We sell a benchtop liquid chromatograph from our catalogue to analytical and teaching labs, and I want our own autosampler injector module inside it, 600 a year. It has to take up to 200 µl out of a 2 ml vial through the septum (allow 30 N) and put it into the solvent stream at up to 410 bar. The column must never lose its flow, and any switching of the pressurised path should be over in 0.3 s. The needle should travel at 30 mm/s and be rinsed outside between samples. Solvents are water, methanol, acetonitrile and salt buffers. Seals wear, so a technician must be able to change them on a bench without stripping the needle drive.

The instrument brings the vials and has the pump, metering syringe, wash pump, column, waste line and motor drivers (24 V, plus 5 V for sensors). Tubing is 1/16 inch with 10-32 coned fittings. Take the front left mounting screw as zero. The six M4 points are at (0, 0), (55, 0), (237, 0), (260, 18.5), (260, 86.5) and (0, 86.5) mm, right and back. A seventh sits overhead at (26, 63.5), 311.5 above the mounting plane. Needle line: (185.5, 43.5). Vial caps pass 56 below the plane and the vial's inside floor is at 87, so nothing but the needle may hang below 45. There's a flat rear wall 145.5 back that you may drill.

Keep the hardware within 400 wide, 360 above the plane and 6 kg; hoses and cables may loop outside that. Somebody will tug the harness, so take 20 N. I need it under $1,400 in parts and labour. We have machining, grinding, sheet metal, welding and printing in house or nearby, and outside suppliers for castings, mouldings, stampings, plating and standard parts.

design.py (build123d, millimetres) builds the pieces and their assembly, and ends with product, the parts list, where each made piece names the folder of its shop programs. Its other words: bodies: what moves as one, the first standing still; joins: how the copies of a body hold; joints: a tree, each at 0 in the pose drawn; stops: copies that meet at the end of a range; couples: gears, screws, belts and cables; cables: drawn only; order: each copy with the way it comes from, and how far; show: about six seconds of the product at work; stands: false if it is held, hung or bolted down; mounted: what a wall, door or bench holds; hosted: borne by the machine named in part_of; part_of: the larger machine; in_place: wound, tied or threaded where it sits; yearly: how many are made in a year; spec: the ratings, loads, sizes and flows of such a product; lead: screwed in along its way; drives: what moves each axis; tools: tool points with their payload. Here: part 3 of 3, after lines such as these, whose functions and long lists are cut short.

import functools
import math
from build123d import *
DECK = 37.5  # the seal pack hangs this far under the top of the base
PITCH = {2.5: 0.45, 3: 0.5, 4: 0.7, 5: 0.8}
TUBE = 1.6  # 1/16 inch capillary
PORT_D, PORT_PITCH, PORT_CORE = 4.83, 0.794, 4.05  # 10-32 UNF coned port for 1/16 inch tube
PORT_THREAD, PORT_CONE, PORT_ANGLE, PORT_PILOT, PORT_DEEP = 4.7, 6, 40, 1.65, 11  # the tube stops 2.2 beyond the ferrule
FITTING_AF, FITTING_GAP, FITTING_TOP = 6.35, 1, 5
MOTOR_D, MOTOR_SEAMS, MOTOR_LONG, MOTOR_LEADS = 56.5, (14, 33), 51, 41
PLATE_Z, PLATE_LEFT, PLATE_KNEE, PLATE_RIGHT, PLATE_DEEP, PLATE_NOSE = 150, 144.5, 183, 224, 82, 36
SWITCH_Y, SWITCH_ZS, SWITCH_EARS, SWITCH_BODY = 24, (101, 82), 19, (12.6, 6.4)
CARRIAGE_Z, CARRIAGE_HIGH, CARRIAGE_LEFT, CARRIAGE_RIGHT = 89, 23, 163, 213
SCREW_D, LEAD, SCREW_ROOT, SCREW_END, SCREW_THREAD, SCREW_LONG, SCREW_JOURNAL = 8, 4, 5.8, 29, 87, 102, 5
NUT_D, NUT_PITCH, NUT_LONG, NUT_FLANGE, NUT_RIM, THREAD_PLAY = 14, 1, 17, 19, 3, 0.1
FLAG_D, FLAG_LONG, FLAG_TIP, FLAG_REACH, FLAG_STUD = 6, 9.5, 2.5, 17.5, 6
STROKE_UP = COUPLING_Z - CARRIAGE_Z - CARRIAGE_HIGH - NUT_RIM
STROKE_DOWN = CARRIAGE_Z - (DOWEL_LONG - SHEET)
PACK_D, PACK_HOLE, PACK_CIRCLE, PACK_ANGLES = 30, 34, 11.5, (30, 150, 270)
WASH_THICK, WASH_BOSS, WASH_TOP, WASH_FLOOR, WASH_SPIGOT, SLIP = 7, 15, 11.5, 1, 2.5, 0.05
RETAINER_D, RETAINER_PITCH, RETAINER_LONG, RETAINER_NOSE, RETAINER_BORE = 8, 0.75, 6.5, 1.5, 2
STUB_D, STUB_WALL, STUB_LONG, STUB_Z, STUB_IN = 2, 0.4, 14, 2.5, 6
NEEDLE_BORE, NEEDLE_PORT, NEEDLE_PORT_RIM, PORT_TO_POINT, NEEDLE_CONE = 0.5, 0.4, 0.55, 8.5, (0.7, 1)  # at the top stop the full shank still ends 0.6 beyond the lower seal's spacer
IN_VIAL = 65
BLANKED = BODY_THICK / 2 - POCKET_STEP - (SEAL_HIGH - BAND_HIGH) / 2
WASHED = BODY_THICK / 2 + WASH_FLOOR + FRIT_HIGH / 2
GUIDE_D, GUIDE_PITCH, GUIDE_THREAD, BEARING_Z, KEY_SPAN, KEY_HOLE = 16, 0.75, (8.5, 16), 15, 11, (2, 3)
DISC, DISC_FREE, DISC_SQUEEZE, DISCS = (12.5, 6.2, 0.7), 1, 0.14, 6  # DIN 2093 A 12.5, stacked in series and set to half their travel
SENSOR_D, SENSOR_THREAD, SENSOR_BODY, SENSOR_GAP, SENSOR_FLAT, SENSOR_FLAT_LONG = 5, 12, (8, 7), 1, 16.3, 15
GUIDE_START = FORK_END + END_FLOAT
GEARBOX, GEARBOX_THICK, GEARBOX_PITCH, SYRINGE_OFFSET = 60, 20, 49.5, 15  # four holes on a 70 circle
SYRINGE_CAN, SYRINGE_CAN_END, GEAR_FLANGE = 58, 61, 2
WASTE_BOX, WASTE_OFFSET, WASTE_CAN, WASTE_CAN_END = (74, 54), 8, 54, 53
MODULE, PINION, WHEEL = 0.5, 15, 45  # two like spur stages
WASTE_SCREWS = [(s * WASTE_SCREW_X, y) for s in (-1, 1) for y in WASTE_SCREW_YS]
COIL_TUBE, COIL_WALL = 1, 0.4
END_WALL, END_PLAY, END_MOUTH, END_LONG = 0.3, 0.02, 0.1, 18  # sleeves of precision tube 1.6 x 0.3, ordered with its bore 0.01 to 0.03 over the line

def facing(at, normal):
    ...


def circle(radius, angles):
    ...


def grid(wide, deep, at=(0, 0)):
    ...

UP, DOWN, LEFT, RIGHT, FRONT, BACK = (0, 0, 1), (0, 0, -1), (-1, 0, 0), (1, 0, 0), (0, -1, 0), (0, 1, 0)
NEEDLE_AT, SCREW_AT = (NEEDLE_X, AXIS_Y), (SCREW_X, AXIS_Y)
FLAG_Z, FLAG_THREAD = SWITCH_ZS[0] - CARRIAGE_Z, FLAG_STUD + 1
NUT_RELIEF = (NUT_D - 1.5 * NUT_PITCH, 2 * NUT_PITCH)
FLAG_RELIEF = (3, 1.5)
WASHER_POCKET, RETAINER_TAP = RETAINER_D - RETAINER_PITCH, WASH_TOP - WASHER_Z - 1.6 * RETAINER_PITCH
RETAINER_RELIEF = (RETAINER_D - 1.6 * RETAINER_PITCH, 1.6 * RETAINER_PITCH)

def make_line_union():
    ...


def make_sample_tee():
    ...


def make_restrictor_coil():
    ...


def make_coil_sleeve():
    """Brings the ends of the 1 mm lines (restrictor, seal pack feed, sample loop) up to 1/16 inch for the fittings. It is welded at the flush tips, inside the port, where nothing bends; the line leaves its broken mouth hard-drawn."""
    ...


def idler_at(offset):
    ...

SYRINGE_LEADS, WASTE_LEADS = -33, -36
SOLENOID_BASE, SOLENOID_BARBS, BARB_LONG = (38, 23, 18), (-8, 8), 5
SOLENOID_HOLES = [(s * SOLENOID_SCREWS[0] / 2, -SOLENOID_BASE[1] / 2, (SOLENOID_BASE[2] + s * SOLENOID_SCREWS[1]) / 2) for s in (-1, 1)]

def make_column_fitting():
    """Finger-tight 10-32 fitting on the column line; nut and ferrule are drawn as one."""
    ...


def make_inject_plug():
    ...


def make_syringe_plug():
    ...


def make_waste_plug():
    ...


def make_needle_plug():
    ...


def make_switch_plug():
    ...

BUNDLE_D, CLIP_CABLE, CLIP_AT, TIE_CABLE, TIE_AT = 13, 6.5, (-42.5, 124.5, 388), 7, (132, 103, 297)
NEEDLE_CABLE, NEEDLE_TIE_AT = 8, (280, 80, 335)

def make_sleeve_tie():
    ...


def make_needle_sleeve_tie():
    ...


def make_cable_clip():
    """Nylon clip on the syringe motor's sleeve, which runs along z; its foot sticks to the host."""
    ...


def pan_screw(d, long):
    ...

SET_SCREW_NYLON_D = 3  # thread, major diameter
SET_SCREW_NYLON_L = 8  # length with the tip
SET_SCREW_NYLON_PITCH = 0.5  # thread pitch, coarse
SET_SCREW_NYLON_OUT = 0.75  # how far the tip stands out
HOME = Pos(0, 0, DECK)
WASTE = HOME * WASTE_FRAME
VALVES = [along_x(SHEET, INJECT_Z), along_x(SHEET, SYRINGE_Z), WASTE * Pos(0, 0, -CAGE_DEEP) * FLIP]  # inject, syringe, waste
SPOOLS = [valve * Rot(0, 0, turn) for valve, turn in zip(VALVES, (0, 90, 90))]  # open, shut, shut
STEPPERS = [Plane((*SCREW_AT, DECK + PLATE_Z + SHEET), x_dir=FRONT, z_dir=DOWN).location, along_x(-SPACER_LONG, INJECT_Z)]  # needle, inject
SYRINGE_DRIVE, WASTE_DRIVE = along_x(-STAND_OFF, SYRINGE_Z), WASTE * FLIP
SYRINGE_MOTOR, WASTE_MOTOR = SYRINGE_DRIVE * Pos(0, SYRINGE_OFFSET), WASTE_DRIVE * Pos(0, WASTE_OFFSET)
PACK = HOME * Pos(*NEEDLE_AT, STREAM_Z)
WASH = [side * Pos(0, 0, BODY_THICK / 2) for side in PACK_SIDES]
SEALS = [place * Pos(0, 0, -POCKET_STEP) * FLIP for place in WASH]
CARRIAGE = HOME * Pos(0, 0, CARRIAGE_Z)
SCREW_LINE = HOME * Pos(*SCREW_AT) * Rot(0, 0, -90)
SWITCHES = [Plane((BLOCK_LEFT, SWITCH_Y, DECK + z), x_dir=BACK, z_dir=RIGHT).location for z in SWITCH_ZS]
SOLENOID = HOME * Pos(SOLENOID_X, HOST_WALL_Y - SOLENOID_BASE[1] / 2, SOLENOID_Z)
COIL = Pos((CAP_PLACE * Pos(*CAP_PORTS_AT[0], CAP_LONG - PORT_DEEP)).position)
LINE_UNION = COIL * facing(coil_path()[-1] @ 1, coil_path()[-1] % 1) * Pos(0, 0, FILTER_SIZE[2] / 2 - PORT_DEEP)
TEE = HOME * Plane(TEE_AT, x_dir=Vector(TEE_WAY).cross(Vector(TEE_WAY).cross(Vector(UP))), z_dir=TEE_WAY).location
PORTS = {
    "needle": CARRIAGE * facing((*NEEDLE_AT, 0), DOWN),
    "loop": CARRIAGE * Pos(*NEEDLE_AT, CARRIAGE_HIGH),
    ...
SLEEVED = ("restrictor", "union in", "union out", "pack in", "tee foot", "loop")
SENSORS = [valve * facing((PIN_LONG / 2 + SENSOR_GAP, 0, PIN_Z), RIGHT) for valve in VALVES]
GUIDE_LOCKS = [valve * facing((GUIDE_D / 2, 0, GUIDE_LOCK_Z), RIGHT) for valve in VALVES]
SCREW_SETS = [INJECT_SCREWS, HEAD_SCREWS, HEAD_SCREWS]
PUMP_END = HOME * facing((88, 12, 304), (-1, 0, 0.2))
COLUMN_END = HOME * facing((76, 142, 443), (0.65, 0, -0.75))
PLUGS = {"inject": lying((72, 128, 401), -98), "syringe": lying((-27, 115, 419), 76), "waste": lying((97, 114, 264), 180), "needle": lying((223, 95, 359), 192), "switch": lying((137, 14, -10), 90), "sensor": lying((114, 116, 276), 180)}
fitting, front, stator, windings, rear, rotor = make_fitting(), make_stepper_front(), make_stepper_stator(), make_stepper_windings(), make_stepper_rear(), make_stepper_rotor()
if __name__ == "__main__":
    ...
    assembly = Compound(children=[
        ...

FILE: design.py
        *[SOLENOID * facing(at, FRONT) * pan_screw(3, 30) for at in SOLENOID_HOLES],  # Solenoid screw
        COIL * make_restrictor_coil(),  # Restrictor coil-1
        *[PORTS[name] * Pos(0, 0, -PORT_DEEP) * make_coil_sleeve() for name in SLEEVED],  # Coil sleeve
        LINE_UNION * make_line_union(),  # Line union-1
        TEE * make_sample_tee(),  # Sample tee-1
        *[place * fitting for place in PORTS.values()],  # Fitting
        PUMP_END * fitting,  # Pump fitting-1
        COLUMN_END * make_column_fitting(),  # Column fitting-1
        PLUGS["inject"] * make_inject_plug(),  # Inject plug-1
        PLUGS["syringe"] * make_syringe_plug(),  # Syringe plug-1
        PLUGS["waste"] * make_waste_plug(),  # Waste plug-1
        PLUGS["needle"] * make_needle_plug(),  # Needle plug-1
        *[PLUGS[name] * make_switch_plug() for name in ("switch", "sensor")],  # Switch plug
        HOME * Plane(CLIP_AT, x_dir=(1, 0, -0.16), z_dir=(0.16, -0.26, 1)).location * make_cable_clip(),  # Cable clip-1
        HOME * Plane(TIE_AT, x_dir=(0.15, -0.8, 0), z_dir=(0.8, 0.15, -0.55)).location * Rot(0, 0, 180) * make_sleeve_tie(),  # Sleeve tie-1
        HOME * Plane(NEEDLE_TIE_AT, x_dir=BACK, z_dir=(-0.22, 0, 1)).location * make_needle_sleeve_tie(),  # Needle sleeve tie-1
    ])


def copies(name, *numbers):
    return [f"{name}-{n}" for n in numbers]


def series(name, first, count):
    return copies(name, *range(first, first + count))


def way(place, direction=UP):
    return [round(c, 5) for c in (place * Pos(direction)).position - place.position]


def spot(place, *at):
    return [round(c, 3) for c in (place * Pos(*(at or (0, 0, 0)))).position]


def put(names, place=HOME, direction=UP, travel=30):
    return {"put": [names] if isinstance(names, str) else names, "from": way(place, direction), "travel": travel}


def group(name, first, *steps):
    return {"group": name, "steps": [{"put": [first] if isinstance(first, str) else first}, *steps]}


def fitting_at(name):
    return f"Fitting-{list(PORTS).index(name) + 1}"


def connect(*names):
    return [put(fitting_at(name), PORTS[name], travel=10) for name in names]


def sleeve_at(name):
    return f"Coil sleeve-{SLEEVED.index(name) + 1}"


def sleeved(*names):
    return [put(sleeve_at(name), PORTS[name], travel=END_LONG + 2) for name in names]


def mouth(name):
    return PORTS[name] * Pos(0, 0, END_LONG - PORT_DEEP if name in SLEEVED else FITTING_TOP)


def flow(start, end, open_at, shut_at):
    return {"of": "water", "bar": 410, "in": spot(PORTS[start], 0, 0, -PORT_DEEP - 0.5), "out": spot(PORTS[end], 0, 0, -PORT_DEEP - 0.5), "open": open_at, "shut": shut_at, "bore": 0.25}


def run(d, finish, *stations, moving=0):
    """A cable or line through points over the deck; a place at either end is a terminal that it leaves along z. The first few ride on the carriage."""
    points = [s.position if isinstance(s, Location) else Vector(s) + (0, 0, DECK) for s in stations]
    through = []
    for k, (station, at) in enumerate(zip(stations, points)):
        if isinstance(station, Location):
            heading = Vector(way(station)) * (-1 if k > len(points) / 2 else 1) if k else Vector(way(station))
        else:
            before, after = at - points[max(k - 1, 0)], points[min(k + 1, len(points) - 1)] - at
            heading = sum((leg.normalized() for leg in (before, after) if leg.length), Vector())
        through.append(["carriage" if k < moving else "frame", [round(c, 2) for c in at], [round(c, 3) for c in heading.normalized()]])
    return {"d": d, "finish": finish, "through": through}


def loop_turns(centre, normal, radius, first, count, rise):
    """Points an eighth of a turn apart, clockwise, on a loosely coiled line."""
    plane = Plane(centre, x_dir=Vector(BACK).cross(Vector(normal)), z_dir=normal)
    return [tuple(plane.from_local_coords((*circle(radius, [first - 45 * k])[0], rise * (k - count / 2) / 8))) for k in range(count)]


def entry(name, x=0):
    return PLUGS[name] * facing((x, 0, 0), DOWN)


def wires(start, via, name, pitch, *colours):
    """Single wires that fan out from the end of a sleeve into a plug."""
    return [run(1.3, colour, start, via, entry(name, (k - (len(colours) - 1) / 2) * pitch)) for k, colour in enumerate(colours)]


def motor_wires(grommet, via, end, *colours):
    """The four wires of a motor, from its grommet to its sleeve."""
    beside = lambda at, x, y: tuple(Vector(at) + Vector(way(grommet, (x, y, 0))))
    return [run(1.3, colour, grommet * Pos(x, y), beside(via, x, y), beside(end, x, y)) for (x, y), colour in zip(grid(1.5, 1.5), colours)]


def switch_wires(switch, via, end):
    """The four wires of a slotted switch, gathered into a sleeve."""
    return [run(1.1, colour, switch * Pos(x, 0) * facing((0, 0, -6.5), DOWN), *[(px, py + x / 3, pz + x / 3) for px, py, pz in via], end) for x, colour in ((-4.5, RED), (-1.5, "white plastic"), (1.5, "black plastic"), (4.5, GREEN))]


def male(d, pitch, start, end):
    return {"male": True, "d": d, "pitch": pitch, "from": start, "to": end}


def female(d, pitch, start, end):
    return {"male": False, "d": d, "pitch": pitch, "from": start, "to": end}


def made(folder, material, finish, **more):
    return {"folder": folder, "material": material, "finish": finish, **more}


def bought(name, material, finish, grams, **more):
    return {"bought": name, "material": material, "finish": finish, "grams": grams, **more}


def standard(name, finish="stainless steel"):
    return {"bought": name, "finish": finish}


def discs(n):
    return series("Disc spring", DISCS * (n - 1) + 1, DISCS)


def valve_steps(k):
    """Builds valve k (inject, syringe, waste) aside."""
    n, place, name = k + 1, VALVES[k], ("inject", "syringe", "waste")[k]
    cap = [put("Cap O-ring-1", place), put("Inject cap-1", place), put(series("Cap screw", 1, 2), place), *connect("restrictor", "transducer", "pump")]
    screws = series("Head screw", sum(map(len, SCREW_SETS[:k])) + 1, len(SCREW_SETS[k]))
    return [
        group(f"{name} spool", f"Spool-{n}", put(series("Seal peg", 2 * k + 1, 2), place, travel=10), *[put(disc, place, DOWN) for disc in discs(n)[::-1]],
              put([f"Bearing housing washer-{n}", f"Bearing shaft washer-{n}"], place, DOWN), put(f"Spool guide-{n}", place, DOWN), put(f"Spool pin-{n}", SPOOLS[k], BACK, 20)),
        group(f"{name} sensor", f"Valve sensor-{n}", put(f"Sensor nut-{n}", SENSORS[k], DOWN, 15)),
        group(f"{name} valve", HOUSING_NAMES[k], put(series("Head peg", 2 * k + 1, 2), place, travel=10), put(f"@{name} spool", place, travel=35), put(f"Rotor seal-{n}", place, travel=10), put(HEAD_NAMES[k], place), put(screws, place),
              put([f"Guide set screw-{n}", f"Guide screw tip-{n}"], GUIDE_LOCKS[k], travel=12), put(f"@{name} sensor", SENSORS[k], travel=12), *connect(f"{name} side"), *(connect(f"{name} end") if k else cap)),
    ]


def pack_steps(k):
    """Builds the upper or lower wash body and its seal aside."""
    n, place = k + 1, WASH[k]
    return [
        group(f"seal {n}", f"Seal jacket-{n}", put(f"Inner band-{n}", SEALS[k], travel=6), put(f"Outer band-{n}", SEALS[k], travel=6)),
        group(f"wash {n}", f"Wash body-{n}", put(f"Wash stub-{n}", place, BACK, 10), put(f"Frit-{n}", place, travel=15), put(f"Frit washer-{n}", place, travel=15), put(f"Frit retainer-{n}", place, travel=15),
              put([f"Wash O-ring-{n}", f"Spigot O-ring-{n}"], place, DOWN, 5)),
    ]


def stepper(n):
    return [*(f"Stepper {part}-{n}" for part in ("front", "stator", "windings", "rear", "rotor", "grommet")), *series("Stepper bearing", 2 * n - 1, 2)]


def gearmotor(name):
    return [f"{name} {part}-1" for part in ("gearbox", "output bush", "output", "idler", "motor", "stator", "rotor", "grommet")]


def gear_pieces(name, unit, shell, grams, **case):
    parts = (("gearbox", "zinc", "#b9b39a metal"), ("output bush", "bronze", "bronze"), ("output", GEAR_STEEL, "ground steel"), ("idler", GEAR_STEEL, "dark steel"), ("motor", "steel", shell), ("stator", "copper", "copper"), ("rotor", GEAR_STEEL, "dark steel"), ("grommet", "rubber", "#8a3a2c plastic"))
    return {f"{name} {part}": bought(unit, material, finish, mass, **(case if part == "gearbox" else {})) for (part, material, finish), mass in zip(parts, grams)}


def gear_joints(name, drive, offset):
    return [{"name": f"{name} {part}", "type": "hinge", "on": "frame", "moves": f"{name} {part}", "at": spot(drive, *at, 0), "axis": way(drive)} for part, at in (("idler", idler_at(offset)), ("rotor", (0, offset)))]


def gear_couples(name):
    part = lambda what: f"{name.capitalize()} {what}-1"
    return [{"follows": f"{name} idler", "drive": f"{name} valve", "ratio": -WHEEL / PINION, "between": [part("idler"), part("output")]},
            {"follows": f"{name} rotor", "drive": f"{name} idler", "ratio": -WHEEL / PINION, "between": [part("rotor"), part("idler")]}]


def spool_body(n):
    return [*(f"{name}-{n}" for name in ("Spool", "Spool pin", "Rotor seal", "Bearing shaft washer", "Valve set screw")), *series("Seal peg", 2 * n - 1, 2), *discs(n)]


def leads(place, d, at):
    return place * facing((0, d / 2, at), BACK)


HOUSING_NAMES = ["Inject housing-1", "Valve housing-1", "Valve housing-2"]
HEAD_NAMES = ["Inject body-1", "Valve head-1", "Valve head-2"]
SHEET_ALU, BAR_ALU, WETTED, TURNED, SPRING = "aluminium 5052-H32", "aluminium 6061-T6", "stainless steel 316", "stainless steel 303", "stainless spring steel 301"
CHROMATE, PALE_CHROMATE, BRIGHT, SLEEVE_BLACK = "#d6bd72 metal", "#c2b08a metal", "stainless steel", "black rubber"
ORANGE, RED, GREEN, CLEAR_TUBE = "#d9772f plastic", "#c8473a plastic", "#4f7a55 plastic", "#e9eef0 plastic"
INERT, JACKET_POLYMER = "PEEK", "UHMW-PE"  # both unfilled, to spare the polished needle and the lapped faces

THRUST_BEARING = "stainless thrust ball bearing SF6-14M, 6 x 14 x 5, static 1.8 kN"
NYLON_SET_SCREW = "set screw with nylon tip M3 x 8, socket 1.5"
GEAR_STEEL = "alloy steel 42CrMo4, hardened"
STEPPER = "hybrid stepper motor size 23, round, 57 x 51, 5 V 1 A, 0.55 N m, captive bearings"
SYRINGE_GEARMOTOR = "stepper gearmotor 58 mm, 12 V 0.6 A, 60 mm spur gearbox 9:1, 2 N m"
WASTE_GEARMOTOR = "can-stack stepper gearmotor 54 mm, 12 V 0.5 A, spur gearbox 9:1, 1 N m"
FITTING = bought("compression screw 10-32 with ferrule, 1/16 inch, stainless", WETTED, BRIGHT, 1.8, threads=[male(PORT_D, PORT_PITCH, [0, 0, FITTING_GAP], [0, 0, -3.6])])
NEEDLE_LEADS, INJECT_LEADS = (leads(place, MOTOR_D, -MOTOR_LEADS) for place in STEPPERS)
SYRINGE_WIRES, WASTE_WIRES = leads(SYRINGE_MOTOR, SYRINGE_CAN, SYRINGE_LEADS), leads(WASTE_MOTOR * Rot(0, 0, 180), WASTE_CAN, WASTE_LEADS)
SENSOR_TAILS = [place * Pos(0, 0, SENSOR_THREAD + SENSOR_BODY[1]) for place in SENSORS]
GUIDE_SEAT = [female(GUIDE_D, GUIDE_PITCH, [0, 0, GUIDE_THREAD[1]], [0, 0, GUIDE_THREAD[0]])]
STUB_ENDS = [place * facing((0, PACK_D / 2 - STUB_IN + STUB_LONG, STUB_Z), BACK) for place in WASH]
BARBS = [SOLENOID * facing((x, 0, -BARB_LONG), DOWN) for x in SOLENOID_BARBS]

product = {
    "name": "HPLC autoinjector assembly",
    "yearly": 600,
    "part_of": "liquid chromatograph",
    "stands": False,
    "mounted": ["Base-1"],  # the host also holds the top of the wall, the waste deck and the solenoid
    "pieces": {
        "Base": made("base", SHEET_ALU, CHROMATE),
        "Valve wall": made("valve_wall", SHEET_ALU, CHROMATE),
        "Cable shelf": made("cable_shelf", BAR_ALU, PALE_CHROMATE),
        "Tower block": made("tower_block", BAR_ALU, PALE_CHROMATE),
        "Guide rod": made("guide_rod", TURNED, "ground steel"),
        "Motor plate": made("motor_plate", SHEET_ALU, PALE_CHROMATE),
        "Side plate": made("side_plate", SHEET_ALU, CHROMATE),
        "Carriage": made("carriage", BAR_ALU, PALE_CHROMATE, threads=[female(NUT_D, NUT_PITCH, [*SCREW_AT, CARRIAGE_HIGH], [*SCREW_AT, 0]), female(4, PITCH[4], [CARRIAGE_LEFT, SWITCH_Y, FLAG_Z], [CARRIAGE_LEFT + FLAG_THREAD, SWITCH_Y, FLAG_Z])]),
        "Drive nut": made("drive_nut", "acetal (POM)", "#8e2f2c plastic", threads=[male(NUT_D, NUT_PITCH, [0, 0, -NUT_RELIEF[1]], [0, 0, -NUT_LONG])]),
        "Flag": made("flag", "steel C45", "blackened steel", threads=[male(4, PITCH[4], [0, 0, -FLAG_RELIEF[1]], [0, 0, -FLAG_STUD])]),
        "Needle union": made("needle_union", WETTED, BRIGHT),
        "Needle": made("needle", WETTED, BRIGHT),
        "Needle tip": made("needle_tip", WETTED, BRIGHT),
        "Lead screw": made("lead_screw", TURNED, BRIGHT),
        "Clamp coupling": made("clamp_coupling", BAR_ALU, "#8c7a55 metal"),
        "Seal body": made("seal_body", WETTED, BRIGHT),
        "Wash body": made("wash_body", WETTED, BRIGHT, threads=[female(RETAINER_D, RETAINER_PITCH, [0, 0, WASH_TOP], [0, 0, WASH_TOP - RETAINER_TAP])]),
        "Seal jacket": made("seal_jacket", JACKET_POLYMER, "white plastic", flexible=True),
        "Inner band": made("inner_band", SPRING, BRIGHT),
        "Outer band": made("outer_band", SPRING, BRIGHT),
        "Seal spacer": made("seal_spacer", INERT, "#cdbf9f plastic"),
        "Frit washer": made("frit_washer", "PTFE", "white plastic", flexible=True),
        "Frit retainer": made("frit_retainer", INERT, "black plastic", threads=[male(RETAINER_D, RETAINER_PITCH, [0, 0, -RETAINER_RELIEF[1]], [0, 0, RETAINER_NOSE - RETAINER_LONG])]),
        "Wash stub": made("wash_stub", WETTED, BRIGHT),
        "Transfer tube": made("transfer_tube", "PTFE", "white plastic"),
        "Inject housing": made("inject_housing", TURNED, BRIGHT, threads=GUIDE_SEAT),
        "Valve housing": made("valve_housing", TURNED, BRIGHT, threads=GUIDE_SEAT),
        "Spool": made("spool", TURNED, BRIGHT),
        "Spool guide": made("spool_guide", "phosphor bronze", "bronze", threads=[male(GUIDE_D, GUIDE_PITCH, [0, 0, BEARING_Z], [0, 0, GUIDE_START])]),
        "Rotor seal": made("rotor_seal", INERT, "#cdbf9f plastic"),
        "Inject body": made("inject_body", WETTED, BRIGHT),
        "Valve head": made("valve_head", WETTED, BRIGHT),
        "Inject cap": made("inject_cap", WETTED, BRIGHT),
        "Motor spacer": made("motor_spacer", BAR_ALU, "aluminium"),
        "Inject coupling": made("inject_coupling", TURNED, "blackened steel"),
        "Valve coupling": made("valve_coupling", TURNED, "blackened steel"),
        "Valve bracket": made("valve_bracket", "steel DC01", "blackened steel"),
        "Waste deck": made("waste_deck", SHEET_ALU, CHROMATE),
        "Waste cage": made("waste_cage", SHEET_ALU, PALE_CHROMATE),
        "Restrictor coil": made("restrictor_coil", WETTED, BRIGHT, flexible=True),
        "Coil sleeve": made("coil_sleeve", WETTED, BRIGHT),
        "Line union": made("line_union", WETTED, "#8d8878 metal"),
        "Sample tee": made("sample_tee", WETTED, "#8d8878 metal"),
        "Stepper front": bought(STEPPER, "die-cast aluminium", "black paint", 70),
        "Stepper stator": bought(STEPPER, "laminated steel", "#2b2b2e metal", 150),
        "Stepper windings": bought(STEPPER, "copper", "copper", 110),
        "Stepper rear": bought(STEPPER, "die-cast aluminium", "black paint", 70),
        "Stepper rotor": bought(STEPPER, "steel", "ground steel", 125),
        "Stepper bearing": bought(STEPPER, "steel", "steel", 12),
        "Stepper grommet": bought(STEPPER, "rubber", "#8a3a2c plastic", 1),
        **gear_pieces("Syringe", SYRINGE_GEARMOTOR, "black paint", (130, 2, 25, 18, 130, 200, 55, 1)),
        **gear_pieces("Waste", WASTE_GEARMOTOR, "#a59a68 metal", (120, 2, 32, 18, 100, 120, 40, 1), threads=[female(3, PITCH[3], [x, y, 0], [x, y, -8]) for x, y in WASTE_SCREWS]),
        "Guide bush": bought("wrapped composite bush 8 x 10 x 10", "mild steel strip with sintered bronze and PTFE lining", "dark steel", 2.1),
        "Needle switch": bought("slotted optical switch 5 V with leads, 19 mm ears", "PC", "black plastic", 3),
        "Valve sensor": bought("reflective optical switch 5 V, focused at 1 mm, M5 barrel", "PC", "black plastic", 3, threads=[male(SENSOR_D, PITCH[5], [0, 0, SENSOR_THREAD], [0, 0, 0])]),
        "Guide set screw": bought(NYLON_SET_SCREW, "steel, 45H", "black steel", 0.28, threads=[male(SET_SCREW_NYLON_D, SET_SCREW_NYLON_PITCH, [0, 0, SET_SCREW_NYLON_OUT], [0, 0, SET_SCREW_NYLON_L])]),
        "Guide screw tip": bought(NYLON_SET_SCREW, "pa66", "white nylon", 0.003),
        "Wash solenoid": bought("solenoid valve 2/2, PTFE, 24 V 2.5 W", "PPS", "black plastic", 85),
        "Fitting": FITTING,
        "Pump fitting": {**FITTING, "hosted": True},
        "Column fitting": bought("two-piece finger-tight fitting 10-32 with ferrule, 1/16 inch, 414 bar", "PEEK", "#9c9482 plastic", 1.2),
        "Disc spring": bought("disc spring DIN 2093 A, 12.5 x 6.2 x 0.7, stainless, 640 N", "stainless spring steel 17-7 PH", BRIGHT, 0.51),
        "Frit": bought("porous polypropylene frit 5 x 3.5, 30 micron", "PP", "white plastic", 0.1),
        "Inject plug": bought("crimp plug 2.54, 2 x 4 ways, 3 A, keyed", "PA6", "black plastic", 2),
        "Syringe plug": bought("crimp plug 2.54, 8 ways, 3 A, keyed", "PA6", "black plastic", 2),
        "Waste plug": bought("crimp plug 2.54, 2 x 6 ways, 3 A, keyed", "PA6", "black plastic", 3),
        "Needle plug": bought("crimp plug 3.96, 10 ways, 7 A, keyed", "PA6", "#f3e8cc plastic", 6),
        "Switch plug": bought("crimp plug 2.0, 2 x 4 ways, 2 A, keyed", "PA6", "black plastic", 1),
        "Cable tie": bought("cable tie 3.6 x 140, nylon, 180 N", "PA6", "#e8e2cc plastic", 0.5, flexible=True),
        "Sleeve tie": bought("cable tie 3.6 x 100, nylon, 180 N", "PA6", "#e8e2cc plastic", 0.4, flexible=True),
        "Needle sleeve tie": bought("cable tie 3.6 x 100, nylon, 180 N", "PA6", "#e8e2cc plastic", 0.4, flexible=True),
        "Cable clip": bought("self-adhesive cable clip 19 x 22, nylon", "PA6", "#d5d3c8 plastic", 1),
        "Foam pad": bought("self-adhesive foam pad 22 x 20 x 1", "foam", "#f4f1d8 plastic", 0.1),
        "Bearing housing washer": bought(THRUST_BEARING, "stainless steel 440C", "ground steel", 2.1),
        "Bearing shaft washer": bought(THRUST_BEARING, "stainless steel 440C", "ground steel", 1.4),
        "Wash O-ring": {"bought": "ORING 3x1", "material": "rubber FFKM"},
        "Spigot O-ring": {"bought": "ORING 6x1", "material": "rubber FFKM"},
        "Cap O-ring": {"bought": "ORING 4x1", "material": "rubber FFKM"},  # 90 Shore A
        "Sensor nut": standard("ISO4035 M5"),
        "Spool pin": standard("ISO2338 3x14"),
        "Seal peg": standard("ISO2338 2x6"),
        "Head peg": standard("ISO2338 2x6"),
        "Dowel": standard("ISO2338 6x26"),
        "Clinch nut": standard("CLINCH M4", "zinc steel"),
        "Small clinch nut": standard("CLINCH M3", "zinc steel"),
        "Nut": standard("ISO10511 M4"),
        "Pack washer": standard("ISO7089 M3"),
        "Host screw": {**standard("ISO7045 M4x8"), "hosted": True},
        "Solenoid screw": {**standard("ISO7045 M3x30"), "hosted": True},
        "Earth screw": standard("ISO7380 M4x6", "blackened steel"),
        **{name: standard(size) for name, size in {
            "Shelf screw": "ISO7045 M4x8", "Pan screw": "ISO7045 M3x8", "Switch screw": "ISO7045 M2.5x5", "Pack screw": "ISO7045 M3x35",
            "Notch screw": "ISO7380 M4x10", "Rod head screw": "ISO7380 M4x10", "Inject motor screw": "ISO7380 M4x12", "Gearbox bolt": "ISO7380 M4x30",
            "Block screw": "ISO4762 M4x16", "Rod foot screw": "ISO4762 M4x16", "Needle motor screw": "ISO4762 M4x10", "Cage bolt": "ISO4762 M4x10",
            "Head screw": "ISO4762 M3x16", "Cap screw": "ISO4762 M3x20", "Inject valve screw": "ISO4762 M3x12", "Syringe valve screw": "ISO4762 M3x10", "Waste valve screw": "ISO4762 M3x8", "Waste drive screw": "ISO4762 M3x10",
            "Union set screw": "ISO4026 M4x5", "Nut set screw": "ISO4026 M4x10", "Clamp screw": "ISO4762 M2.5x10", "Stack screw": "ISO4762 M2.5x25", "Valve set screw": "ISO4026 M2.5x3"}.items()},
    },
    "bodies": {
        "frame": ["Base-1"],
        "carriage": ["Carriage-1", *series("Guide bush", 1, 4), "Drive nut-1", "Flag-1", "Needle union-1", "Union set screw-1", "Nut set screw-1", "Needle-1", "Needle tip-1", fitting_at("needle"), fitting_at("loop"), sleeve_at("loop")],
        "lead screw": ["Lead screw-1", "Clamp coupling-1", *series("Clamp screw", 1, 4), "Stepper rotor-1"],
        "inject spool": [*spool_body(1), "Inject coupling-1", "Stepper rotor-2"],
        "syringe spool": [*spool_body(2), "Valve coupling-1", "Syringe output-1"],
        "waste spool": [*spool_body(3), "Valve coupling-2", "Waste output-1"],
        **{f"{name.lower()} {part}": [f"{name} {part}-1"] for name in ("Syringe", "Waste") for part in ("idler", "rotor")},
    },
    # Set screws, the flag's stud and the screws of motors, rods and valves are also held by threadlocker, which is not listed
    "joins": [
        ["Valve wall-1", "Base-1", "weld"],  # TIG tacks at the tabs and along the foot
        *[[name, "Base-1", "press"] for name in series("Clinch nut", 1, 6)],
        *[[name, "Valve wall-1", "press"] for name in series("Clinch nut", 7, 2)],
        *[[name, "Motor plate-1", "press"] for name in [*series("Clinch nut", 9, 4), "Small clinch nut-1"]],
        *[[name, "Tower block-1", "press"] for name in series("Dowel", 1, 2)],
        *[[name, "Carriage-1", "press"] for name in series("Guide bush", 1, 4)],
        ["Foam pad-1", "Base-1", "glue"],
        ["Cable tie-1", "Cable shelf-1", "tie"],
        ["Needle tip-1", "Needle-1", "weld"],  # laser seam
        ["Needle-1", fitting_at("needle"), "crimp"],  # its ferrule is swaged on when the screw is first tightened
        *[[name, "Restrictor coil-1", "weld"] for name in series("Coil sleeve", 1, 2)],  # laser edge seams at the flush tips, over a gap of 0.01 all round, as on the two other 1 mm lines
        *[[sleeve_at(name), fitting_at(name), "crimp"] for name in SLEEVED],  # swaged likewise
        *[["Clamp coupling-1", shaft, "clamp"] for shaft in ("Lead screw-1", "Stepper rotor-1")],
        *[[f"Wash stub-{n}", f"Wash body-{n}", "solder"] for n in (1, 2)],  # silver-brazed by torch
        *[[peg, name, "press"] for k, name in enumerate(HOUSING_NAMES) for peg in series("Head peg", 2 * k + 1, 2)],
        *[[pin, f"Spool-{n}", "press"] for n in (1, 2, 3) for pin in (f"Spool pin-{n}", *series("Seal peg", 2 * n - 1, 2))],
    ],
    "joints": [
        {"name": "needle", "type": "slide", "on": "frame", "moves": "carriage", "at": spot(CARRIAGE, *NEEDLE_AT, 0), "axis": UP, "range": [-STROKE_DOWN, STROKE_UP]},
        {"name": "lead screw", "type": "hinge", "on": "frame", "moves": "lead screw", "at": spot(SCREW_LINE, 0, 0, PLATE_Z), "axis": UP},
        # The controller counts the quarter turn from the sensor, which sees the pin's bright end at 1 when the valve is shut, and else the black fork at 3.
        # Either end of the pin is a true zero. The needle leaves the stream only once the inject valve reads shut
        *[{"name": f"{name} valve", "type": "hinge", "on": "frame", "moves": f"{name} spool", "at": spot(place), "axis": way(place), "range": [0, 90]} for name, place in zip(("inject", "syringe", "waste"), VALVES)],
        *gear_joints("syringe", SYRINGE_DRIVE, SYRINGE_OFFSET),
        *gear_joints("waste", WASTE_DRIVE, WASTE_OFFSET),
    ],
    "stops": [
        {"joint": "needle", "at": -STROKE_DOWN, "between": ["Carriage-1", "Dowel-1"]},
        {"joint": "needle", "at": STROKE_UP, "between": ["Drive nut-1", "Clamp coupling-1"]},
    ],
    "couples": [
        {"follows": "lead screw", "drive": "needle", "ratio": -360 / LEAD, "between": ["Lead screw-1", "Drive nut-1"]},
        *gear_couples("syringe"),
        *gear_couples("waste"),
    ],
    # At 410 bar the needle takes about 90 N (two seals and a septum). A rotor seal takes 410 N x 1.14 mm x its friction: 0.14 N m at 0.3, 0.19 to break away at 0.4
    "drives": [
        {"joint": "needle", "by": ["Stepper stator-1", "Stepper rotor-1"], "rated": 150, "peak": 300, "speed": 30},
        {"joint": "inject valve", "by": ["Stepper stator-2", "Stepper rotor-2"], "rated": 0.3, "peak": 0.55, "speed": 360},
        {"joint": "syringe valve", "by": ["Syringe stator-1", "Syringe rotor-1"], "rated": 1.2, "peak": 2, "speed": 180},
        {"joint": "waste valve", "by": ["Waste stator-1", "Waste rotor-1"], "rated": 0.5, "peak": 1, "speed": 180},
    ],
    "tools": [{"on": "Needle tip-1", "at": spot(PACK, 0, 0, -PORT_TO_POINT), "payload_kg": 0.0002}],  # 200 microlitres of sample
    # Rails, all from the host's fluidics board; its mains switch and door interlock cut them:
    #   24 V, 4 A for four chopper drivers and one switched output; 5 V, 0.2 A for five optical switches.
    # Needle stepper, 1 A a phase: driver 1, needle plug. Both needle switches: inputs 1 and 2, switch plug under the base.
    # Inject stepper, 1 A a phase: driver 2, and its sensor: input 3, inject plug.
    # Syringe gearmotor, 0.6 A a phase: driver 3, syringe plug. Its sensor: input 4, switch plug under the shelf.
    # Waste gearmotor, 0.5 A a phase: driver 4; its sensor: input 5; wash solenoid, 0.1 A: the switched output; all on the waste plug, which serves only what the host's wall carries.
    "cables": [
        # Motor leads and their sleeves
        *motor_wires(NEEDLE_LEADS, (159, 50, 197), (156, 50, 206), ORANGE, RED, "black plastic", "white plastic"),
        run(NEEDLE_CABLE, SLEEVE_BLACK, (156, 50, 206), (158, 49, 228), (163, 47, 258), (173, 45, 297), (181, 42, 330), (185, 46, 358), (178, 70, 378), (162, 90, 375), (153, 92, 350), (164, 80, 315), (200, 80, 286), (239, 80, 287), (271, 80, 308), NEEDLE_TIE_AT, (260, 82, 356), (232, 88, 369)),
        *wires((232, 88, 369), (225, 93, 369), "needle", 3.96, ORANGE, RED, "black plastic", "white plastic"),
        *motor_wires(INJECT_LEADS, (-63, 31, 304), (-73, 37, 308), "black plastic", "white plastic", ORANGE, RED),
        run(6.5, SLEEVE_BLACK, (-73, 37, 308), (-88, 60, 303), (-100, 85, 308), (-98, 105, 327), (-88, 119, 343), (-67, 125, 348), (-34, 130, 345), (0, 132, 332), (30, 132, 314), (57, 130, 299), (80, 130, 299), (94, 130, 320), (94, 132, 350), (89, 129, 379), (84, 128, 395)),
        *wires((84, 128, 395), (80, 128, 400), "inject", 2.54, RED, GREEN, ORANGE, "black plastic"),
        run(3, "#8a5a6a plastic", SYRINGE_WIRES, (-76, 34, 237), (-80, 50, 237)),
        run(CLIP_CABLE, SLEEVE_BLACK, (-80, 50, 237), (-76, 68, 244), (-63, 85, 266), (-42, 108, 292), (-27, 128, 308), (-34, 138, 326), (-43, 135, 346), (-44, 128, 374), CLIP_AT, (-39, 120, 404)),
        *wires((-39, 120, 404), (-36, 118, 412), "syringe", 5.08, "grey plastic", "black plastic", "grey plastic", "black plastic"),
        run(3, ORANGE, WASTE_WIRES, (156, 89, 220), (149, 89, 218)),
        run(TIE_CABLE, SLEEVE_BLACK, (149, 89, 218), (132, 90, 217), (120, 104, 222), (128, 110, 240), (146, 110, 262), (143, 106, 284), TIE_AT, (116, 101, 302), (87, 101, 303), (62, 102, 302), (49, 110, 301), (45, 125, 302), (28, 138, 308), (20, 141, 326), (42, 141, 350), (68, 142, 366), (92, 138, 382), (108, 124, 398), (122, 121, 409), (126, 132, 396), (116, 140, 365), (110, 128, 325), (105, 117, 290)),
        run(3.5, RED, (105, 117, 290), (101, 115, 277), entry("waste", -2)),
        # Sensors and solenoid
        run(2.5, ORANGE, SENSOR_TAILS[2], (145, 112, 115), (139, 109, 109), (134, 106, 114)),
        run(7, SLEEVE_BLACK, (134, 106, 114), (121, 102, 146), (112, 101, 195), (114, 92, 240), (127, 86, 267), (157, 100, 278), (193, 120, 274), (217, 134, 264), (226, 138, 285), (213, 138, 322), (191, 135, 357), (162, 130, 376), (130, 132, 366), (92, 134, 342), (70, 126, 316), (62, 118, 292), (72, 114, 281)),
        run(2.5, ORANGE, (72, 114, 281), (84, 114, 286), (94, 114, 279), entry("waste", 2)),
        run(4, SLEEVE_BLACK, SOLENOID * facing((-11.5, 0, 36), LEFT), (73, 136, 278), (72, 122, 273), (84, 115, 275), entry("waste", 6)),
        run(5, SLEEVE_BLACK, SENSOR_TAILS[0], (12, 78, 272), (28, 88, 292), (32, 84, 314), (20, 108, 330), (35, 134, 352), (74, 134, 368), (92, 124, 386), entry("inject", 3)),
        run(5.5, SLEEVE_BLACK, SENSOR_TAILS[1], (8, 72, 203), (8, 73, 232), (9, 82, 258), (16, 94, 280), (15, 116, 281), (0, 127, 280), (-25, 126, 281), (-52, 114, 292), (-34, 122, 315), (-9, 126, 335), (20, 128, 352), (58, 128, 368), (92, 124, 379), (116, 134, 372), (124, 144, 340), (121, 130, 308), (115, 119, 290), entry("sensor")),
        *switch_wires(SWITCHES[0], [(121, 15, 94), (102, 4, 92)], (88, -5, 86)),
        *switch_wires(SWITCHES[1], [(120, 15, 85), (103, 4, 87)], (91, -5, 82)),
        run(5, SLEEVE_BLACK, (88, -5, 86), (30, -12, 31), (1, -14, 0), (-13, -6, -18), (-18, 8, -14), (5, 18, -22), (47, 25, -24), (95, 20, -20), (124, 15, -16)),
        run(5, SLEEVE_BLACK, (91, -5, 82), (35, -12, 28), (8, -16, -2), (2, -10, -24), (22, 0, -31), (64, 5, -29), (124, 9, -22)),
        run(2.2, GREEN, (124, 15, -16), (130, 15, -11), entry("switch", -2)),
        run(2.2, RED, (124, 9, -22), (131, 11, -15), entry("switch", 2)),
        run(TUBE, BRIGHT, mouth("pump"), (43, 30, 305), (47, 38, 320), (43, 54, 345), (60, 62, 353), (80, 54, 349), (70, 30, 331), (68, 13, 312), PUMP_END * Pos(0, 0, FITTING_TOP)),
        run(TUBE, BRIGHT, mouth("transducer"), (83, 34, 270), (90, 41, 257), (95, 46, 234), (107, 55, 214), (118, 72, 196), (113, 86, 176), (100, 112, 170), (98, 148, 170)),  # to the host's pressure transducer
        run(TUBE, BRIGHT, mouth("inject side"), (44, 0, 263), (58, 4, 257), (91, 25, 250), (134, 50, 241), (160, 68, 247), (180, 77, 241), mouth("tee side")),
        run(TUBE, BRIGHT, mouth("syringe end"), (85, 33, 190), (118, 45, 205), (136, 66, 230), (146, 70, 259), (165, 72, 277), (183, 68, 283), mouth("tee top")),
        # Sample loop: hard-drawn 316, 1 x 0.6, with a sleeve welded on each tip; it holds 0.27 ml, and 410 bar stresses it to 111 MPa. The yellow cover runs up to the tee's sleeve as a bend relief.
        # It rises behind side plate and motor and stays 3 clear of all metal over the stroke, which takes 0.3 N and 190 MPa of the 500 that the tube bears
        run(COIL_TUBE, BRIGHT, mouth("loop"), (171, 52, 124), (167, 57, 128), moving=3),
        run(2.6, "yellow plastic", (167, 57, 128), (155, 67, 126), (133, 74, 136), (131, 62, 166), (144, 83, 193), (167, 85, 217), *loop_turns((221, 39, 237), (0.47, -0.18, 1), 37, 74, 23, 3.5), (197, 89, 224), (207, 100, 227), (216, 101, 236), mouth("tee foot"), moving=3),
        # Seal pack feed: 316, 1 x 0.25, sleeved likewise. Column line: PEEK, 1/16 inch x 0.13. Both rise on the far side of the line hole and lean away from the carriage
        run(COIL_TUBE, BRIGHT, mouth("union out"), (242, 47, 231), (260, 46, 231), (264, 45, 216), (281, 44, 198), (282, 45, 148), (264, 48, 102), (252, 55, 79), (233, 64, 63), (221, 66, 42), (217.5, 66, 18), (217, 66, -4), (206, 76, -12), (172, 82, -14), (142, 70, -15), (137, 55, -15), mouth("pack in")),
        run(TUBE, "#a5322f plastic", mouth("pack out"), (207, 53, -14), (217, 62, -3), (218, 62, 20), (238, 58, 69), (260, 58, 125), (269, 62, 188), (266, 72, 238), (250, 88, 275), (218, 108, 313), (168, 138, 352), (122, 143, 394), COLUMN_END * Pos(0, 0, 11)),
        # At low pressure, with the far ends on the host: to its syringe, from the syringe's tee, to waste; wash solvent to the pack, from its bottle, to its pump
        run(TUBE, BRIGHT, mouth("syringe side"), (36, 60, 184), (27, 64, 160), (17, 70, 112), (-4, 68, 100)),  # the clear hose is pushed over its end
        run(2.4, CLEAR_TUBE, (-4, 68, 100), (-12, 58, 102), (-19, 41, 111), (-30, 10, 142), (-32, -6, 185), (-27, -10, 216), (-13, -12, 249), (4, -10, 277), (25, -5, 301), (49, 20, 326), (79, 55, 353), (102, 85, 364), (111, 105, 359)),
        run(TUBE, CLEAR_TUBE, mouth("waste side"), (214, 113, 100), (214, 110, 90), (205, 115, 86), (202, 126, 84), (212, 144, 82)),
        run(TUBE, CLEAR_TUBE, mouth("waste end"), (189, 112, 68), (182, 110, 62), (175, 114, 70), (174, 124, 78), (174, 144, 80)),
        run(3, "#8fbf9f plastic", STUB_ENDS[0], (172, 90, -9), (166, 122, -8), (158, 132, 30), (152, 133, 78), (139, 133, 101), (125, 133, 134), (115, 133, 187), (114, 138, 215), (105, 140, 229), BARBS[1]),
        run(3, CLEAR_TUBE, BARBS[0], (80, 141, 231), (70, 143, 238), (62, 146, 256)),
        run(3, CLEAR_TUBE, STUB_ENDS[1], (172, 100, -24), (165, 135, -15)),
    ],
    "order": [
        {"put": ["Base-1"]},
        put("Valve wall-1", travel=260),
        put(series("Clinch nut", 1, 6), direction=DOWN, travel=10),
        put(series("Clinch nut", 7, 2), direction=DOWN, travel=10),
        put(["Earth screw-1", "Foam pad-1"], travel=10),
        *valve_steps(0),
        *valve_steps(1),
        *valve_steps(2),
        group("waste cage", "Waste cage-1", put("@waste valve", WASTE, DOWN), put(series("Waste valve screw", 1, 4), WASTE, travel=10)),
        group("waste drive", gearmotor("Waste"), put("Valve coupling-2", WASTE_DRIVE, travel=15), put("Valve set screw-3", SPOOLS[2], RIGHT, 10)),
        group("waste unit", "Waste deck-1", put("@waste cage", WASTE, DOWN, 100), put("Cage bolt-1", WASTE), put("Nut-5", WASTE, DOWN, 10),
              put("@waste drive", WASTE, travel=90), put(series("Waste drive screw", 1, 4), WASTE, DOWN, 25)),
        put("@syringe valve", direction=RIGHT, travel=10),
        put("Valve bracket-1", direction=LEFT),
        put(series("Syringe valve screw", 1, 4), direction=LEFT, travel=60),
        group("syringe drive", gearmotor("Syringe"), put("Valve coupling-1", SYRINGE_DRIVE, travel=15), put("Valve set screw-2", SPOOLS[1], RIGHT, 10)),
        put("@syringe drive", direction=LEFT, travel=60),
        put(series("Gearbox bolt", 1, 4), direction=LEFT, travel=35),
        put(series("Nut", 1, 4), direction=RIGHT, travel=8),
        put("@inject valve", direction=RIGHT, travel=10),
        put("Motor spacer-1", direction=LEFT),
        put(series("Inject valve screw", 1, 4), direction=LEFT),
        group("inject drive", stepper(2), put("Inject coupling-1", STEPPERS[1], travel=20), put("Valve set screw-1", SPOOLS[0], RIGHT, 10)),
        put("@inject drive", direction=LEFT, travel=40),
        put(series("Inject motor screw", 1, 4), direction=LEFT, travel=15),
        group("tower foot", "Tower block-1", put(series("Dowel", 1, 2), direction=DOWN, travel=28), put(series("Guide rod", 1, 2), travel=10), put(series("Rod foot screw", 1, 2), direction=DOWN)),
        {"put": ["@tower foot"], "path": [[0, 0, 5], [0, -120, 0]]},
        put([*series("Block screw", 1, 4), "Notch screw-1"]),
        *pack_steps(0),
        *pack_steps(1),
        group("seal pack", "Seal body-1", put("Transfer tube-1"), put("@seal 1"), put("Seal spacer-1"), put("@wash 1"), put("@seal 2", direction=DOWN), put("Seal spacer-2", direction=DOWN), put("@wash 2", direction=DOWN),
              put("Stack screw-1"), put("Stack screw-2", direction=DOWN)),
        put("@seal pack", direction=DOWN, travel=20),
        put(series("Pack washer", 1, 3), direction=DOWN, travel=10),
        put(series("Pack screw", 1, 3), direction=DOWN, travel=40),
        *connect("pack in", "pack out"),
        *sleeved("pack in"),
        group("needle", "Needle-1", put("Needle tip-1", direction=DOWN, travel=8), put(fitting_at("needle"), travel=20)),
        group("carriage", "Carriage-1", put(series("Guide bush", 1, 2), direction=DOWN), put(series("Guide bush", 3, 2)), put("Drive nut-1"), put("Nut set screw-1", direction=RIGHT, travel=15), put("Flag-1", direction=LEFT, travel=10),
              put("Needle union-1", direction=DOWN), put("Union set screw-1", direction=LEFT, travel=10), put("@needle", direction=DOWN, travel=12), *connect("loop"), *sleeved("loop"),
              {**put("Lead screw-1", travel=90), "lead": LEAD, "at": spot(SCREW_LINE)}),
        {"put": ["@carriage"], "path": [[0, 0, 64], [120, 0, 0]]},
        put("Clamp coupling-1", travel=20),
        group("motor plate", "Motor plate-1", put([*series("Clinch nut", 9, 4), "Small clinch nut-1"], direction=DOWN, travel=10)),
        {"put": ["@motor plate"], "path": [[0, 0, 5], [0, -100, 0]]},
        put(series("Rod head screw", 1, 2), travel=12),
        put(stepper(1), travel=40),
        put(series("Needle motor screw", 1, 4), travel=12),
        put(series("Clamp screw", 1, 4), direction=FRONT, travel=15),
        group("side plate", "Side plate-1", put(series("Needle switch", 1, 2), direction=RIGHT, travel=12), put(series("Switch screw", 1, 4), direction=RIGHT, travel=12)),
        put("@side plate", direction=LEFT),
        put(series("Pan screw", 1, 2), direction=LEFT, travel=10),
        put("Pan screw-3", travel=10),
        put("@waste unit", direction=RIGHT, travel=130),
        put(series("Host screw", 1, 2), direction=FRONT, travel=10),
        put("Wash solenoid-1", direction=FRONT),
        put(series("Solenoid screw", 1, 2), direction=FRONT, travel=35),
        put("Cable shelf-1"),
        put(series("Shelf screw", 1, 2), travel=10),
        group("restrictor", "Restrictor coil-1", put("Coil sleeve-1", PORTS["restrictor"], DOWN, END_LONG + 2), put("Coil sleeve-2", PORTS["union in"], DOWN, END_LONG + 2)),
        put("@restrictor", PORTS["restrictor"], travel=PORT_DEEP + FITTING_TOP + 2),
        group("union", "Line union-1", *connect("union in", "union out"), *sleeved("union out")),
        put("@union", LINE_UNION, travel=20),
        group("tee", "Sample tee-1", *connect("tee top", "tee foot", "tee side"), *sleeved("tee foot")),
        put("@tee"),
        put(["Pump fitting-1", "Column fitting-1", "Inject plug-1", "Syringe plug-1", "Waste plug-1", "Needle plug-1", *series("Switch plug", 1, 2), "Cable clip-1"], direction=FRONT),
        {"put": ["Cable tie-1", "Sleeve tie-1", "Needle sleeve tie-1"], "in_place": "tied"},
    ],
    "show": [
        {"move": {"inject valve": 90}, "seconds": 0.6},  # the flow takes the restrictor
        {"move": {"needle": -WASHED}, "seconds": 0.6},  # the wash pump sucks solvent through both frits, and then clears them
        {"move": {"needle": -IN_VIAL, "syringe valve": 90}, "seconds": 1.9, "steady": True},  # into the vial; the syringe draws
        {"move": {"needle": -BLANKED}, "seconds": 2.1, "steady": True},  # port blanked in the lower seal
        {"move": {"waste valve": 90, "syringe valve": 0}, "seconds": 0.6},  # the syringe empties to waste
        {"move": {"waste valve": 0, "needle": 0}, "seconds": 0.6},  # port in the stream
        {"move": {"inject valve": 0}, "seconds": 0.5},  # the run starts
    ],
    "spec": {
        "grams": 5000,
        "volts": 24,
        "loads": [{"on": "Needle tip-1", "newtons": 30, "way": UP, "at": spot(PACK, 0, 0, -PORT_TO_POINT)}, {"joint": "needle", "newtons": 90}],
        "mates": [["Motor plate-1", "NEMA 23"], ["Motor spacer-1", "NEMA 23"]],
        "flows": [
            flow("pump", "inject side", {"inject valve": 0}, {"inject valve": 90}),
            flow("syringe end", "syringe side", {"syringe valve": 90}, {"syringe valve": 0}),
            flow("waste side", "waste end", {"waste valve": 90}, {"waste valve": 0}),
            flow("loop", "pack out", {"needle": 0}, {"needle": -BLANKED}),
        ],
    },
}
